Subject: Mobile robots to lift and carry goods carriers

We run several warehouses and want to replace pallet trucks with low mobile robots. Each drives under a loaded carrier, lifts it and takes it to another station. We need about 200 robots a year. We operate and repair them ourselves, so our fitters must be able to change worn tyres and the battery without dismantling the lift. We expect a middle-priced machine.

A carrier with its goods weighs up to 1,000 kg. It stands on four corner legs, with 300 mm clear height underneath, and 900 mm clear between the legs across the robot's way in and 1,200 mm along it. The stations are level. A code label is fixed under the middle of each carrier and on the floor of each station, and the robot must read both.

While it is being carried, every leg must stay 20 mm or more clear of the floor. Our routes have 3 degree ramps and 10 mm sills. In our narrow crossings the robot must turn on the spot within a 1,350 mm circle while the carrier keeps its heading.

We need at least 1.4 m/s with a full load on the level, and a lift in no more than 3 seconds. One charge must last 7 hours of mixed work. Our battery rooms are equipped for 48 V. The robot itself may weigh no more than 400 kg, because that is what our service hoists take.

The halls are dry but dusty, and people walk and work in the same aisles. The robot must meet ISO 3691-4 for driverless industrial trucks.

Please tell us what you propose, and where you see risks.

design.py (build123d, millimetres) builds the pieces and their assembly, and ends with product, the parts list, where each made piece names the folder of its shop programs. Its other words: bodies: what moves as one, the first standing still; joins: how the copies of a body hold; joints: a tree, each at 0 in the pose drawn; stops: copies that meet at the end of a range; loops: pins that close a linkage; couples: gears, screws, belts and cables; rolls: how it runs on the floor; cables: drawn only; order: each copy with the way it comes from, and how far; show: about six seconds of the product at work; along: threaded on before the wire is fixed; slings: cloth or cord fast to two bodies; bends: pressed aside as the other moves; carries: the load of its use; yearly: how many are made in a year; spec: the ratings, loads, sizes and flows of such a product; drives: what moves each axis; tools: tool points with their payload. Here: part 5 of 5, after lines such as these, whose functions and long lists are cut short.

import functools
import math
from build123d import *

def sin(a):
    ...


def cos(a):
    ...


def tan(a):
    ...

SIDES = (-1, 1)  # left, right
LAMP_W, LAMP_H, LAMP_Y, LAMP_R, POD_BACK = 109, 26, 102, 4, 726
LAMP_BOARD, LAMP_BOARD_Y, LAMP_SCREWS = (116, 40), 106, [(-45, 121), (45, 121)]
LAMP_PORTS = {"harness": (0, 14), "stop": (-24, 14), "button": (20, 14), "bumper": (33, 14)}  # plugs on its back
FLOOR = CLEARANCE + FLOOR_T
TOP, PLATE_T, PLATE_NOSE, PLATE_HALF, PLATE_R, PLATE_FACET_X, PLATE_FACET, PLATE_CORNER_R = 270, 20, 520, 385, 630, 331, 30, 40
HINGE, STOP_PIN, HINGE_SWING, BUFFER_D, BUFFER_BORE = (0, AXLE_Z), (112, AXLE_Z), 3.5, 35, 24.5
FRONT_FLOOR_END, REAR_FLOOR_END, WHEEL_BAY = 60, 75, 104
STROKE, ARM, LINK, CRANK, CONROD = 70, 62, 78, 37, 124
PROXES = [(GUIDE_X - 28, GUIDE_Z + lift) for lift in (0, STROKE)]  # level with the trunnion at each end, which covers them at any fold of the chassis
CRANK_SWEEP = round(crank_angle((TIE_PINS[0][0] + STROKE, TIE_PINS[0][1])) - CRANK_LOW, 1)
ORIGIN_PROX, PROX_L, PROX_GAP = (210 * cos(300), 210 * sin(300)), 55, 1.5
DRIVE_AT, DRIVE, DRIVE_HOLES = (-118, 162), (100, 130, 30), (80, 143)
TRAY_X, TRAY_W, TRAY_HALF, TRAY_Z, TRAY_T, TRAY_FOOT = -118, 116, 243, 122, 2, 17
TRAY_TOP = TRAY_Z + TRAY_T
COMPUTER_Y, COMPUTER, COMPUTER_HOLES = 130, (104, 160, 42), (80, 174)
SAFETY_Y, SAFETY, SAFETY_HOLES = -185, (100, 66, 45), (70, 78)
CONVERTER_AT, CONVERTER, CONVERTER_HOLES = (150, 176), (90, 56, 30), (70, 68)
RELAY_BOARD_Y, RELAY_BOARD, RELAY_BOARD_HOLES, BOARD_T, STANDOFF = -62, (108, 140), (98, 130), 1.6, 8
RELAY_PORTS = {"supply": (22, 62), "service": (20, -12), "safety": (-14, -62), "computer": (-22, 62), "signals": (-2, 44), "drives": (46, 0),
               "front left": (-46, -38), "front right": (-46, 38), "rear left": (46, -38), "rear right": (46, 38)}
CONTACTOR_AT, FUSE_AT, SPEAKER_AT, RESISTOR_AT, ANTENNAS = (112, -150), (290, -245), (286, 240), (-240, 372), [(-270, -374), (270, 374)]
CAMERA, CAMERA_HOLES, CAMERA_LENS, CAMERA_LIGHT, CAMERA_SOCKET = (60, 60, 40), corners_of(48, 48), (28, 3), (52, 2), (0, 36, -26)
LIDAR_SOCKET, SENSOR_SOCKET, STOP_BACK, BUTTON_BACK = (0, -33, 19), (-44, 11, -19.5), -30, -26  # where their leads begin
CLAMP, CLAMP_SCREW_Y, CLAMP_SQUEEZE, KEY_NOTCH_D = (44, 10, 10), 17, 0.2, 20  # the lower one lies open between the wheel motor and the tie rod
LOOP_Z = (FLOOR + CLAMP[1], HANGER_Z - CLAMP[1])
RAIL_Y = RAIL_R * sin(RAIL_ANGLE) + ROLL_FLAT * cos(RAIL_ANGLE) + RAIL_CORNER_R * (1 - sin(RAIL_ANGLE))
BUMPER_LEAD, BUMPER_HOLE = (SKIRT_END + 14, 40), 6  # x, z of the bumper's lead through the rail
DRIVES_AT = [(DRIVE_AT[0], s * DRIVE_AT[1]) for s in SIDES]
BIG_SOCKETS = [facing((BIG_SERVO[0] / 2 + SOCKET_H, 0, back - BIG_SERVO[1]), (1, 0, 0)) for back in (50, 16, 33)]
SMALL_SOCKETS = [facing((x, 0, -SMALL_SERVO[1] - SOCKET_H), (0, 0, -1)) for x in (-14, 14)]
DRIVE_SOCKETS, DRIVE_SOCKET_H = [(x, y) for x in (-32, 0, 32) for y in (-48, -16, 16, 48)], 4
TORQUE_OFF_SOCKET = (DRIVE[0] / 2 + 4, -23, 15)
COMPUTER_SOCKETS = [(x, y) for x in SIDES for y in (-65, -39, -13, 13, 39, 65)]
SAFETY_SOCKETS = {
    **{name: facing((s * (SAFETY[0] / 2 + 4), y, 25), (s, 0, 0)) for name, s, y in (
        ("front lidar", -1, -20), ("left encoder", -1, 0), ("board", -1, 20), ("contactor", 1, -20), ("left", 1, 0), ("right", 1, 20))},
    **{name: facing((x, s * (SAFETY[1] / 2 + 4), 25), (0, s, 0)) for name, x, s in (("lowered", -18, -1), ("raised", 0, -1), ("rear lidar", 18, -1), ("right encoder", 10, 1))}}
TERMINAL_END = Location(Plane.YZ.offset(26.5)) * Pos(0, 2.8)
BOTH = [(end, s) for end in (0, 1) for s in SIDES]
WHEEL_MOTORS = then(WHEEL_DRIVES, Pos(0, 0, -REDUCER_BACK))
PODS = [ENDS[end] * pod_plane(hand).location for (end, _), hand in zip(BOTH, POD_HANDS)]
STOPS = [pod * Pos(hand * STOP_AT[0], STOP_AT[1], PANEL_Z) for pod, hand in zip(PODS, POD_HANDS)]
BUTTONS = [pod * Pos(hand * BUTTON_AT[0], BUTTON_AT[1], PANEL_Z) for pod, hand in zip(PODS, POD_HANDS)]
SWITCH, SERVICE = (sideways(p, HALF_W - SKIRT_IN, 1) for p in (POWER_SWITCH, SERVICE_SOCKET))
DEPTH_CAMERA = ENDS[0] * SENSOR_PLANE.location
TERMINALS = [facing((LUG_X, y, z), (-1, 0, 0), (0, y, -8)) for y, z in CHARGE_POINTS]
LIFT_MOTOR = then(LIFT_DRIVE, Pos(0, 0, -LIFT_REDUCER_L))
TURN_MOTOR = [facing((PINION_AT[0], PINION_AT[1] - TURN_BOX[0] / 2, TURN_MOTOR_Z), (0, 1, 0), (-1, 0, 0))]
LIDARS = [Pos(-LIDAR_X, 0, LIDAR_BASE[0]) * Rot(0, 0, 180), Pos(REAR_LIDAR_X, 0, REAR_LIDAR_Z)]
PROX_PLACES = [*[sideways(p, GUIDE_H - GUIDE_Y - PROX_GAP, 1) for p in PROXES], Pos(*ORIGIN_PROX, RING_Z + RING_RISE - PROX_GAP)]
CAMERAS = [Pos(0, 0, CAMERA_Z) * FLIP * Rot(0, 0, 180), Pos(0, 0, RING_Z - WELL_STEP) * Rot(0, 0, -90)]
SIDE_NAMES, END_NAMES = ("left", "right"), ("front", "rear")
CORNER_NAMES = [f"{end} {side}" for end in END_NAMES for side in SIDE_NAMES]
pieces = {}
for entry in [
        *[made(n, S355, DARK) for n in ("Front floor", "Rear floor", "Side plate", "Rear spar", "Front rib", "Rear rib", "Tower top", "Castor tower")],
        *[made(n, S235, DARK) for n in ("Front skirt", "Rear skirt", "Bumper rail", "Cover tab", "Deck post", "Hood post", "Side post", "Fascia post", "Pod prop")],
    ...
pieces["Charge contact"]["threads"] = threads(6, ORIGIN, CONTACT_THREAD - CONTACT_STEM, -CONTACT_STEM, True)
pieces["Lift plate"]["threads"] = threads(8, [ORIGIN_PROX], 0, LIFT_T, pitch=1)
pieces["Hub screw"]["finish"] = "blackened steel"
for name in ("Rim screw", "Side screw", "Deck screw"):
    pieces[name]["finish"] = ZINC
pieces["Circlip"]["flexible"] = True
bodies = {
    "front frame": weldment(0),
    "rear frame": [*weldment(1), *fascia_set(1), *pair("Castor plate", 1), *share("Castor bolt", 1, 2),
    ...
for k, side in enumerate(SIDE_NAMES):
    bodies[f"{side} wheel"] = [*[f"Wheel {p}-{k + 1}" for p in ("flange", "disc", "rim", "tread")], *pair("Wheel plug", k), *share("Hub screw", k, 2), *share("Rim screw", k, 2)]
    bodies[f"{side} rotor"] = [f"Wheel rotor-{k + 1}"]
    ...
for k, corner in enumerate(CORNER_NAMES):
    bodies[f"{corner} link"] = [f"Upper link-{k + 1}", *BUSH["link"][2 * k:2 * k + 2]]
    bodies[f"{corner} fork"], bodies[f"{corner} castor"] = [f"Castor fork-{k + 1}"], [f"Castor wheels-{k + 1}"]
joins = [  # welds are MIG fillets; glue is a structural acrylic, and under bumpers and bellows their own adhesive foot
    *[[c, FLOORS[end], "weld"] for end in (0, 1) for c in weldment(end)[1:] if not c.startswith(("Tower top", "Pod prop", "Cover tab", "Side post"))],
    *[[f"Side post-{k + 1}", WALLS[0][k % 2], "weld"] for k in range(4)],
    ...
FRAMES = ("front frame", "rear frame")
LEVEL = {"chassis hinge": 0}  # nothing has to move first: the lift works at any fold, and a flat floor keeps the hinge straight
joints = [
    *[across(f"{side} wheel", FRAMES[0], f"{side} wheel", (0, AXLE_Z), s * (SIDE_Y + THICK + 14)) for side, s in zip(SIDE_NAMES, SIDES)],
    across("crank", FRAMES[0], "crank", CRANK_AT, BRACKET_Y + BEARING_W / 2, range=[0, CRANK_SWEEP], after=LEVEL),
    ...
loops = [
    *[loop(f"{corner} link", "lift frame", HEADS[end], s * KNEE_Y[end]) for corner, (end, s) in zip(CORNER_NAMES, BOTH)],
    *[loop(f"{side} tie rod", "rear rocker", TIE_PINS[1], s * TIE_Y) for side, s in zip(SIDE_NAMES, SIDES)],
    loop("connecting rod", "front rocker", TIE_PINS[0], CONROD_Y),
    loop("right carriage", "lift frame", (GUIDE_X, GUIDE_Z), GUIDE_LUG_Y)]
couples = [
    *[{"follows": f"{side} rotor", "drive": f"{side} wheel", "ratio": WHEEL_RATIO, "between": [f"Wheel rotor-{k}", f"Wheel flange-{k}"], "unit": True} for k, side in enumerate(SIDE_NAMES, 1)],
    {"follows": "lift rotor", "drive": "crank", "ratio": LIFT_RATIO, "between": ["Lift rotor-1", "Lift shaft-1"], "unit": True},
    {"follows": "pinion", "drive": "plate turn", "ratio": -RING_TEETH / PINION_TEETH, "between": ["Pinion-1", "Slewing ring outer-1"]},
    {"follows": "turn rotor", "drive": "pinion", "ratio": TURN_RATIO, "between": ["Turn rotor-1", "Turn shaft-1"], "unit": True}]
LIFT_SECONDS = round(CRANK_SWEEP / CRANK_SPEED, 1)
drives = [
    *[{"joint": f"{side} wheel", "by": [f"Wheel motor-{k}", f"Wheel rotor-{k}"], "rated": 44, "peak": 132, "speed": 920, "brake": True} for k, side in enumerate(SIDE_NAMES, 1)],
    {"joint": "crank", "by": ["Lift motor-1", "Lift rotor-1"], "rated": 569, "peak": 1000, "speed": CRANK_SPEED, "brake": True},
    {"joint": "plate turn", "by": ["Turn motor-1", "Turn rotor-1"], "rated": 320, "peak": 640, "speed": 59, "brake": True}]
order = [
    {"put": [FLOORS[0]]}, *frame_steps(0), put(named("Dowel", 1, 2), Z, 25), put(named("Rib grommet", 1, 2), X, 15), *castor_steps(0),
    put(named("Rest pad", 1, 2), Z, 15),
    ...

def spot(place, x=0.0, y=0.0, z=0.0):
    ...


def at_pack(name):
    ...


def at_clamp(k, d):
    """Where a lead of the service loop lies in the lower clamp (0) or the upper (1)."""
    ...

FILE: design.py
def at_drive(side, k):
    return on_floor(DRIVES_AT[side], *DRIVE_SOCKETS[k], DRIVE[2] + DRIVE_SOCKET_H)


def at_computer(k):
    x, y = COMPUTER_SOCKETS[k]
    return Vector(TRAY_X + x * (COMPUTER[0] / 2 + 4), COMPUTER_Y + y, TRAY_TOP + 27)


def at_torque_off(side):
    return on_floor(DRIVES_AT[side], *TORQUE_OFF_SOCKET)

def at_safety(name):
    return Vector(TRAY_X, SAFETY_Y, TRAY_TOP) + SAFETY_SOCKETS[name].position


def at_converter(end):
    return on_floor(CONVERTER_AT, end * (CONVERTER[0] / 2 + 6), 0, 16)


def at_relays(port):
    return spot(Pos(TRAY_X, RELAY_BOARD_Y, TRAY_Z + STANDOFF), *RELAY_PORTS[port], BOARD_T)


def at_lamp(corner, port):
    return spot(PODS[corner] * Pos(0, LAMP_BOARD_Y, POD_BACK), *LAMP_PORTS[port], -BOARD_T)


def at_bumper(corner):
    end, side = BOTH[corner]
    return Vector((2 * end - 1) * BUMPER_LEAD[0], side * RAIL_Y, BUMPER_LEAD[1])


def at_motor(motor, sockets, k):
    return (motor * sockets[k]).position


def on_floor(unit_at, x, y, z):
    """A terminal of a unit that stands on a floor plate."""
    return Vector(*unit_at, FLOOR) + Vector(x, y, z)


def bends(d, corners):
    """Points and directions along straight runs with round bends. A corner (x, y, z, radius) has a bend of its own; from 30 mm it hangs free."""
    free = [p[3] if len(tuple(p)) > 3 else 0 for p in corners[1:]]
    corners = [Vector(tuple(p)[:3]) for p in corners]
    ways = [(b - a).normalized() for a, b in zip(corners, corners[1:])]
    points = [(corners[0], ways[0])]
    for corner, wide, before, after in zip(corners[1:], free, ways, ways[1:]):
        turn, radius = before.get_angle(after), wide or CABLE_BEND * d
        lead, rise = radius * tan(turn / 2), radius * (1 / cos(turn / 2) - 1)
        middle = [(corner + (after - before).normalized() * rise, (before + after).normalized())] * (turn > 50 and wide < 30)
        start = [(corner - before * lead, before)] * ((corner - points[-1][0]).length > lead + 1)
        points += [*start, *middle, (corner + after * lead, after)]
    return [*points, (corners[-1], ways[-1])]


def slack(y, z=44):
    """A loose arch from the rear floor to the front floor: 9 mm more lead than its span, of which the fold asks 4."""
    return (135, y, z), (80, y, z + 32, 70), (25, y, z)


def service_loop(d):
    """The free half circle beyond the clamps, as it lies with the lift down; raised, it takes up its straight runs."""
    r = (LOOP_Z[1] - LOOP_Z[0]) / 2
    centre = (at_clamp(0, d) + at_clamp(1, d)) / 2 + Vector(CLAMP[2] / 2 + math.pi * STROKE / 4, 0, 0)
    return [("lift frame" if a > 0 else FRAMES[0], centre + Vector(cos(a), 0, sin(a)) * r, Vector(sin(a), 0, -cos(a))) for a in (90, 45, -45, -90)]


def cable(d, colour, *corners, lifted=()):
    """lifted: its first corners, on the lift frame; from there it hangs in the service loop."""
    points = [("lift frame", *p) for p in bends(d, lifted)] + service_loop(d) if lifted else []
    points += [(FRAMES[p.X > REAR_FLOOR_END], p, way) for p, way in bends(d, corners)]
    return {"d": d, "finish": f"{colour} rubber", "through": [[body, [round(v, 2) for v in p], [round(v, 3) + 0.0 for v in way]] for body, p, way in points]}


CABLE_BEND = 3.6  # diameters

# 48 V: the pack (50 Ah, 100 A BMS), the 80 A fuse and the contactor feed both drives through 16 mm2 and 10 mm2; 61 A at rated load, 100 A for seconds.
#   The power switch in the skirt closes the pack's main switch. The charge contacts reach the pack's charge switch through 6 mm2, 30 A; they are dead until the dock is found.
# 24 V: the converter (10 A) on the pack's auxiliary socket, or an outside supply on the service socket, feeds the relay board,
#   whose resettable fuses guard the computer (3 A), the safety controller, contactor and lamps (2 A), and the drives' logic and brakes (4 A); 4.6 A in all.
# 5 V: the computer's USB feeds the depth camera, 0.5 A.
# Left drive: left wheel motor and turn motor (each with its brake in the orange lead, 2.5 mm2, and its encoder in the green), the plate's origin sensor, the pack's CAN.
# Right drive: right wheel motor and lift motor, likewise; the brake resistor, the computer's CAN.
#   Its chopper cuts in at 57 V; the resistor takes a whole laden stop when the contactor is open or the pack is full.
# Each corner's stop button, bumper end and push button plug into its lamp board, and reach the relay board through its harness.
# Safety controller (yellow leads): it reads both channels of every stop button and bumper, both lidars' field outputs, both wheels' safe encoders, the lift's two
#   end sensors, the computer's watchdog pulse, the contactor's mirror contact and the brake release line, which must be dead while the robot runs.
#   To each drive it gives a two-channel quick stop and a two-channel torque off with brake, on pulse-tested outputs, in a lead with no live 24 V.
#   A stop is a ramp of 1.5 m/s2, or 102 N m a wheel, watched on the safe encoders: at standstill, or as soon as a wheel lags the ramp by 0.05 s,
#   torque goes off and the brakes fall in. RUN only reports to the computer, and locks the brake release.
# Fields: the controller picks each lidar's set from the wheels' safe speed and direction and from the lift's sensors. With a dead drive, laden and 3 degrees
#   downhill, the brakes bite after 0.28 s and give 0.96 m/s2. With 0.1 m to spare the fields reach, from the bumper or the rack's leading edge:
#   1.9 m up to 1.6 m/s, 0.9 m up to 1.0, 0.4 m up to 0.5 and 0.16 m up to 0.15; in reverse 0.25 m up to 0.3 m/s, which is the limit there.
#   Lowered, they are as wide as the robot, to pass between a rack's legs; raised, as wide as the rack, less its legs; for a turn on the spot, less the ring that the legs sweep.
#   For the last 0.16 m to a dock or station the field is off and the speed safely limited to 0.05 m/s: the rubber edge then stops the robot in 6.3 mm, of 8 to the charge contacts.
# Restart: 2 s after its field is clear the robot sounds its speaker and drives on. A stop button, a bumper or a fault also opens the contactor,
#   and needs a reset, which the left push buttons give when let go. While it is so stopped, a right push button lifts the wheel brakes as long as it is held.
# The service loop's four leads are of chain cable; it bends at 65 to 100 mm radius, 8 diameters or more.
# Computer: lidars and code cameras (24 V and Ethernet), depth camera, speaker, antennas; it switches the lamps and reads the safety controller.
# Each lead ends in a keyed plug or a lug, and ties on adhesive bases hold it every 150 mm; plugs and ties are left out
cables = [
    cable(8, "orange", at_clamp(0, 8), (-56, -90, 45), (-56, -90, 106), (-118, -114, 106), at_drive(0, 7),
          lifted=[at_motor(TURN_MOTOR[0], SMALL_SOCKETS, 0), (111, 30, 128), (76, -36, 176), (-48, -36, 176, 26.5), (-48, -90, 176, 26.5), at_clamp(1, 8)]),  # turn motor
    cable(5, "green", at_clamp(0, 5), (-46, -81.5, 45), (-46, -81.5, 90), (-130, -88, 90), (-150, -146, 90), at_drive(0, 2),
          lifted=[at_motor(TURN_MOTOR[0], SMALL_SOCKETS, 1), (83, 30, 128), (66, -44, 154), (24, -44, 176), (-40, -44, 176), (-40, -81.5, 176), at_clamp(1, 5)]),  # turn encoder
    cable(3, "grey", at_clamp(0, 3), (-44, -97.5, 45), (-44, -134, 45), (-84, -134, 86), (-134, -130, 80), (-134, -180, 84), (-150, -210, 84), at_drive(0, 0),
          lifted=[spot(PROX_PLACES[2], z=-PROX_L), (105, -182, 144), (76, -172, 144), (44, -168, 176), (-36, -168, 176), (-36, -97.5, 176), at_clamp(1, 3)]),  # origin sensor
    cable(4, "blue", at_clamp(0, 4), (-46, -75, 45), (-46, -75, 94), (-46, -18, 151), (-46, 65, 151), at_computer(6),
          lifted=[spot(CAMERAS[1], *CAMERA_SOCKET), (52, 0, 176), (52, -28, 164), (24, -52, 160), (-34, -48, 164), (-34, -75, 176), at_clamp(1, 4)]),  # upward camera
    cable(8, "orange", at_motor(WHEEL_MOTORS[0], BIG_SOCKETS, 0), (-56, -160, 100), (-118, -146, 102), at_drive(0, 6)),  # left wheel motor
    cable(5, "green", at_motor(WHEEL_MOTORS[0], BIG_SOCKETS, 1), (-62, -126, 100), (-86, -114, 81), at_drive(0, 11)),  # left wheel encoder
    cable(8, "orange", at_motor(WHEEL_MOTORS[1], BIG_SOCKETS, 0), (-56, 160, 100), (-118, 146, 102), at_drive(1, 5)),  # right wheel motor
    cable(5, "green", at_motor(WHEEL_MOTORS[1], BIG_SOCKETS, 1), (-62, 126, 100), (-86, 114, 81), at_drive(1, 8)),  # right wheel encoder
    cable(8, "red", at_pack("plus"), (295, -196, 150), (290, -267, 85), on_floor(FUSE_AT, 0, -22, 32)),  # pack to fuse
    cable(8, "red", on_floor(FUSE_AT, 0, 22, 32), (290, -223, 112), (232, -165, 112), (184, -165, 160), (112, -165, 160), on_floor(CONTACTOR_AT, 0, -15, 48)),  # fuse to contactor
    cable(8, "red", on_floor(CONTACTOR_AT, 0, 15, 48), (112, -135, 148, 62), (-52, -135, 148), (-52, -176, 108),
          (-86, -210, 108), at_drive(0, 8)),  # contactor to left drive
    cable(8, "black", at_pack("minus"), (267, -218, 150), (267, -218, 76), (204, -214, 76), (172, -214, 44), *slack(-214), (-48, -214, 44), (-48, -214, 112),
          (-118, -210, 112), at_drive(0, 4)),  # pack to left drive
    cable(7, "red", at_drive(0, 3), (-150, -114, 116), (-150, 114, 116), at_drive(1, 0)),  # plus between the drives
    cable(7, "black", at_drive(0, 5), (-118, -178, 116), (-118, 178, 116), at_drive(1, 6)),  # minus between the drives
    cable(8, "orange", at_motor(LIFT_MOTOR[0], BIG_SOCKETS, 0), (-308, 124, 104), (-284, 124, 80), (-212, 124, 80), (-184, 152, 80),
          (-152, 152, 112), (-118, 114, 112), at_drive(1, 4)),  # lift motor
    cable(5, "green", at_motor(LIFT_MOTOR[0], BIG_SOCKETS, 1), (-328, 158, 105), (-328, 158, 56), (-276, 210, 56), (-196, 210, 48), (-196, 210, 92),
          (-150, 210, 92), at_drive(1, 3)),  # lift encoder
    cable(6, "black", at_pack("auxiliary"), (267, 204, 150), (267, 204, 116), (228, 204, 78), (228, 176, 51), at_converter(1)),  # pack to converter
    cable(6, "black", at_converter(-1), (53, 176, 51, 44), (53, 176, 158), (53, 44, 156), (-52, 44, 156), (-96, 0, 156), at_relays("supply")),  # 24 V to the relay board
    cable(4, "black", spot(SERVICE, z=BUTTON_BACK), (240, 364, 53), (204, 344, 62), (204, 286, 60), (172, 266, 44), *slack(266), (-40, 266, 42), (-40, 84, 42),
          (-40, 84, 112), (-44, 48, 112), (-53, 24, 120), (-53, 24, 148), (-54, -48, 146), (-98, -74, 148), at_relays("service")),  # outside 24 V
    cable(5, "yellow", at_relays("safety"), (-132, -124, 160), (-196, -124, 160), (-196, -165, 149), at_safety("board")),  # 24 V, stop channels, reset and watchdog
    cable(6, "yellow", spot(LIDARS[0] * Rot(0, 0, 180), *LIDAR_SOCKET), (-500, -184, 160), (-274, -184, 160), (-254, -205, 160), (-226, -205, 188), (-188, -205, 149), at_safety("front lidar")),  # front lidar's fields
    cable(6, "yellow", at_safety("rear lidar"), (-100, -244, 149), (-46, -244, 149), (-46, -238, 44), *slack(-238)[::-1], (176, -238, 44), (176, -206, 76), (262, -206, 76),
          (306, -206, 120), (330, -182, 120), (472, -182, 120), (494, -182, 97), (525, -150, 97), spot(LIDARS[1], *LIDAR_SOCKET)),  # rear lidar's fields
    cable(4, "yellow", at_motor(WHEEL_MOTORS[0], BIG_SOCKETS, 2), (-62, -143, 100), (-74, -143, 88), (-86, -156, 88), (-194, -156, 88), (-194, -185, 116), (-194, -185, 149),
          at_safety("left encoder")),  # left safe encoder
    cable(4, "yellow", at_motor(WHEEL_MOTORS[1], BIG_SOCKETS, 2), (-56, 143, 100), (-74, 143, 118), (-74, 78, 118), (-56, 60, 118), (-56, 28, 149), (-108, -24, 149),
          at_safety("right encoder")),  # right safe encoder
    cable(3, "yellow", spot(PROX_PLACES[0], z=-PROX_L), (PROXES[0][0], -362, PROXES[0][1]), (-196, -362, 108), (-196, -362, 166), (-196, -254, 166), (-136, -254, 149), at_safety("lowered")),  # lowered sensor
    cable(3, "yellow", spot(PROX_PLACES[1], z=-PROX_L), (PROXES[1][0], -362, PROXES[1][1]), (-190, -362, 171), (-190, -250, 171), (-150, -250, 171), (-118, -244, 149), at_safety("raised")),  # raised sensor
    cable(4, "yellow", at_safety("left"), (-46, -185, 149), (-46, -185, 50), at_torque_off(0)),  # left quick stop and torque off
    cable(4, "yellow", at_safety("right"), (-44, -165, 149), (-44, -148, 122), (-52, -110, 126), (-52, -20, 126), (-54, 0, 108), (-54, 104, 104), (-48, 104, 50), (-48, 139, 50),
          at_torque_off(1)),  # right quick stop and torque off
    cable(5, "black", at_relays("drives"), (-72, -62, 154), (-34, -62, 154), (-34, -62, 116), (-86, -62, 116), (-86, -146, 116), at_drive(0, 10)),  # 24 V and brake release
    cable(5, "black", at_drive(0, 9), (-86, -178, 116), (-108, -152, 116), (-108, 178, 116), (-150, 178, 116), at_drive(1, 2)),  # the same and CAN between the drives
    cable(5, "white", on_floor(RESISTOR_AT, 30, 0, 20), (-210, 372, 76), (-222, 349, 76), (-222, 312, 76), (-196, 292, 76), (-196, 262, 92),
          (-196, 196, 92), (-150, 146, 92), at_drive(1, 1)),  # brake resistor
    cable(5, "black", at_relays("computer"), (-140, 0, 186), (-213, 91, 151), at_computer(1)),  # 24 V to the computer
    cable(4, "grey", at_relays("signals"), (-120, -18, 162), (-46, 56, 162), (-46, 68, 151), (-46, 91, 151), at_computer(7)),  # signals to the computer
    cable(4, "yellow", at_safety("contactor"), (50, -205, 149), (50, -205, 100), (50, -150, 100), (50, -150, 60, 33), on_floor(CONTACTOR_AT, -27, 0, 25)),  # contactor's coil and mirror contact
    cable(4, "violet", at_pack("CAN"), (351, -200, 150), (324, -200, 120), (324, -200, 80), (228, -200, 80), (192, -200, 44), *slack(-200), (-48, -200, 44),
          (-48, -200, 116), (-124, -200, 116), (-150, -178, 116), at_drive(0, 1)),  # pack's CAN
    cable(4, "violet", at_drive(1, 9), (-86, 146, 78), (-32, 117, 151), at_computer(8)),  # computer's CAN
    cable(3, "yellow", spot(STOPS[0], z=STOP_BACK), (-430, -266, 157), (-482, -235, 120), at_lamp(0, "stop")),  # front left stop button
    cable(3, "grey", spot(BUTTONS[0], z=BUTTON_BACK), (-456, -221, 157), (-450, -270, 120), at_lamp(0, "button")),  # front left push button
    cable(3, "yellow", at_bumper(0), (-360, -344, 40), (-452, -344, 40), (-452, -344, 120), (-452, -284, 120), at_lamp(0, "bumper")),  # front left bumper
    cable(5, "grey", at_relays("front left"), (-164, -100, 154), (-212, -100, 154), (-244, -100, 168), (-300, -100, 168), (-300, -212, 168), (-464, -212, 164), (-464, -256, 164),
          (-464, -256, 120), at_lamp(0, "harness")),  # front left harness
    cable(3, "yellow", spot(STOPS[1], z=STOP_BACK), (-433, 268, 157), (-445, 272, 120), at_lamp(1, "stop")),  # front right stop button
    cable(3, "grey", spot(BUTTONS[1], z=BUTTON_BACK), (-458, 222, 157), (-461, 231, 120), at_lamp(1, "button")),  # front right push button
    cable(3, "yellow", at_bumper(1), (-360, 348, 40), (-424, 348, 40), (-424, 348, 120), (-424, 212, 120), (-452, 212, 120), at_lamp(1, "bumper")),  # front right bumper
    cable(5, "grey", at_relays("front right"), (-164, -24, 164), (-196, 8, 164), (-196, 8, 44), (-196, 168, 44), (-468, 168, 44), (-468, 208, 44),
          (-468, 208, 140), (-468, 236, 140), (-468, 256, 120), at_lamp(1, "harness")),  # front right harness
    cable(3, "yellow", spot(STOPS[2], z=STOP_BACK), (433, -268, 157), (445, -272, 120), at_lamp(2, "stop")),  # rear left stop button
    cable(3, "grey", spot(BUTTONS[2], z=BUTTON_BACK), (458, -222, 157), (461, -231, 120), at_lamp(2, "button")),  # rear left push button
    cable(3, "yellow", at_bumper(2), (360, -348, 40), (424, -348, 40), (424, -348, 120), (424, -212, 120), (452, -212, 120), at_lamp(2, "bumper")),  # rear left bumper
    cable(5, "grey", at_relays("rear left"), (-72, -100, 158), (-54, -128, 158), (-54, -226, 158), (-54, -226, 44), *slack(-226)[::-1], (196, -226, 44), (228, -226, 66),
          (246, -226, 66), (278, -192, 66), (336, -192, 66), (336, -192, 124), (372, -204, 124), (464, -204, 124), (464, -204, 164), (464, -256, 164), (464, -256, 120), at_lamp(2, "harness")),  # rear left harness
    cable(3, "yellow", spot(STOPS[3], z=STOP_BACK), (430, 266, 157), (482, 235, 120), at_lamp(3, "stop")),  # rear right stop button
    cable(3, "grey", spot(BUTTONS[3], z=BUTTON_BACK), (461, 223, 157), (438, 265, 120), at_lamp(3, "button")),  # rear right push button
    cable(3, "yellow", at_bumper(3), (360, 344, 40), (452, 344, 40), (452, 344, 120), (452, 284, 120), at_lamp(3, "bumper")),  # rear right bumper
    cable(5, "grey", at_relays("rear right"), (-72, -24, 166), (-44, 24, 166), (-44, 56, 166), (-24, 76, 120), (-24, 76, 44), (-24, 256, 44), *slack(256)[::-1], (212, 256, 44), (236, 256, 68),
          (312, 256, 68), (312, 256, 136), (456, 256, 136), (472, 256, 120), at_lamp(3, "harness")),  # rear right harness
    cable(5, "red", spot(TERMINALS[1] * TERMINAL_END), (546, -67, 49), (536, -104, 56), (505, -135, 72), at_pack("charge plus")),  # charge plus
    cable(5, "black", spot(TERMINALS[0] * TERMINAL_END), (546, 67, 49), (536, 104, 56), (505, 135, 72), at_pack("charge minus")),  # charge minus
    cable(3, "grey", spot(SWITCH, z=BUTTON_BACK), (312, 324, 53), (312, 324, 116), (312, 269, 116), (295, 252, 116), (295, 252, 150), at_pack("switch")),  # power switch
    cable(5, "blue", spot(LIDARS[0], *LIDAR_SOCKET), (-500, 96, 160), (-468, 124, 160), (-468, 124, 44), (-196, 117, 44), (-196, 117, 151), at_computer(2)),  # front lidar
    cable(5, "blue", spot(LIDARS[1] * Rot(0, 0, 180), *LIDAR_SOCKET), (525, 182, 97), (504, 182, 118), (264, 182, 118), (250, 182, 104), (192, 124, 104), (128, 124, 40), (45, 124, 40, 40),
          (45, 124, 151), (-30, 195, 151), at_computer(11)),  # rear lidar
    cable(4, "blue", spot(DEPTH_CAMERA, *SENSOR_SOCKET), (-524, 72, 113), (-456, 72, 113), (-456, 112, 76), (-424, 112, 52), (-204, 108, 52), (-204, 108, 151),
          (-204, 143, 151), at_computer(3)),  # depth camera
    cable(4, "blue", spot(CAMERAS[0], *CAMERA_SOCKET), (0, 96, 129), (-20, 104, 151), (-40, 143, 151), at_computer(9)),  # floor camera
    cable(3, "black", on_floor(SPEAKER_AT, 0, 0, 24), (286, 240, 76), (286, 216, 76), (229, 212, 76), (229, 212, 40), (229, 116, 40), (45, 116, 40, 40),
          (45, 116, 151), (-30, 169, 151), at_computer(10)),  # speaker
    cable(3, "black", on_floor(ANTENNAS[0], 11, 0, 8), (-228, -374, 43), (-228, -374, 68), (-228, -316, 68), (-228, -316, 124), (-188, -316, 124),
          (-188, 65, 124), (-188, 65, 151), at_computer(0)),  # front antenna
    cable(3, "black", on_floor(ANTENNAS[1], -11, 0, 8), (196, 374, 43), (196, 374, 68), (196, 288, 68), (160, 288, 68), (160, 234, 54), (148, 234, 44), *slack(234), (-12, 234, 50), (-50, 234, 52),
          (-50, 234, 140), (-188, 234, 140), (-188, 195, 151), at_computer(5)),  # rear antenna
]

product = {
    "name": "Lifting warehouse robot",
    "yearly": 200,
    "pieces": pieces, "bodies": bodies, "joins": joins, "joints": joints, "loops": loops, "couples": couples, "drives": drives,
    "stops": [*[{"joint": "chassis hinge", "at": s * HINGE_SWING, "between": ["Stop buffer-1", "Side plate-1"]} for s in SIDES],
              {"joint": "crank", "at": 0, "between": ["Guide lug-1", "Rest pad-1"]}],
    "bends": [[f"Rest pad-{k}", f"Guide lug-{k}"] for k in (1, 2)],  # by 3 mm, lowered on a crest
    "slings": [["Bellows-1", FRAMES[0], "lift frame"]],
    "rolls": {"along": [-1, 0, 0], "wheels": [*[[f"{side} wheel", f"Wheel tread-{k}"] for k, side in enumerate(SIDE_NAMES, 1)],
                                              *[[f"{corner} castor", f"Castor wheels-{k}"] for k, corner in enumerate(CORNER_NAMES, 1)]]},
    "tools": [{"on": "Top plate-1", "at": [0, 0, TOP], "payload_kg": 1000}],
    "carries": [{"on": ["Top plate-1"], "newtons": 9810}],
    "cables": cables, "order": order,
    "show": [{"move": {**LEVEL, "crank": crank, "plate turn": turn, "roll": roll}, "seconds": seconds} for roll, crank, turn, seconds in (
        (600, 0, 0, 1), (600, CRANK_SWEEP, 0, LIFT_SECONDS), (0, CRANK_SWEEP, 90, 1.6), (0, 0, 0, LIFT_SECONDS))],
    "spec": {"size": [1150, 820, TOP], "grams": 359000, "volts": 48, "run_hours": 7}}
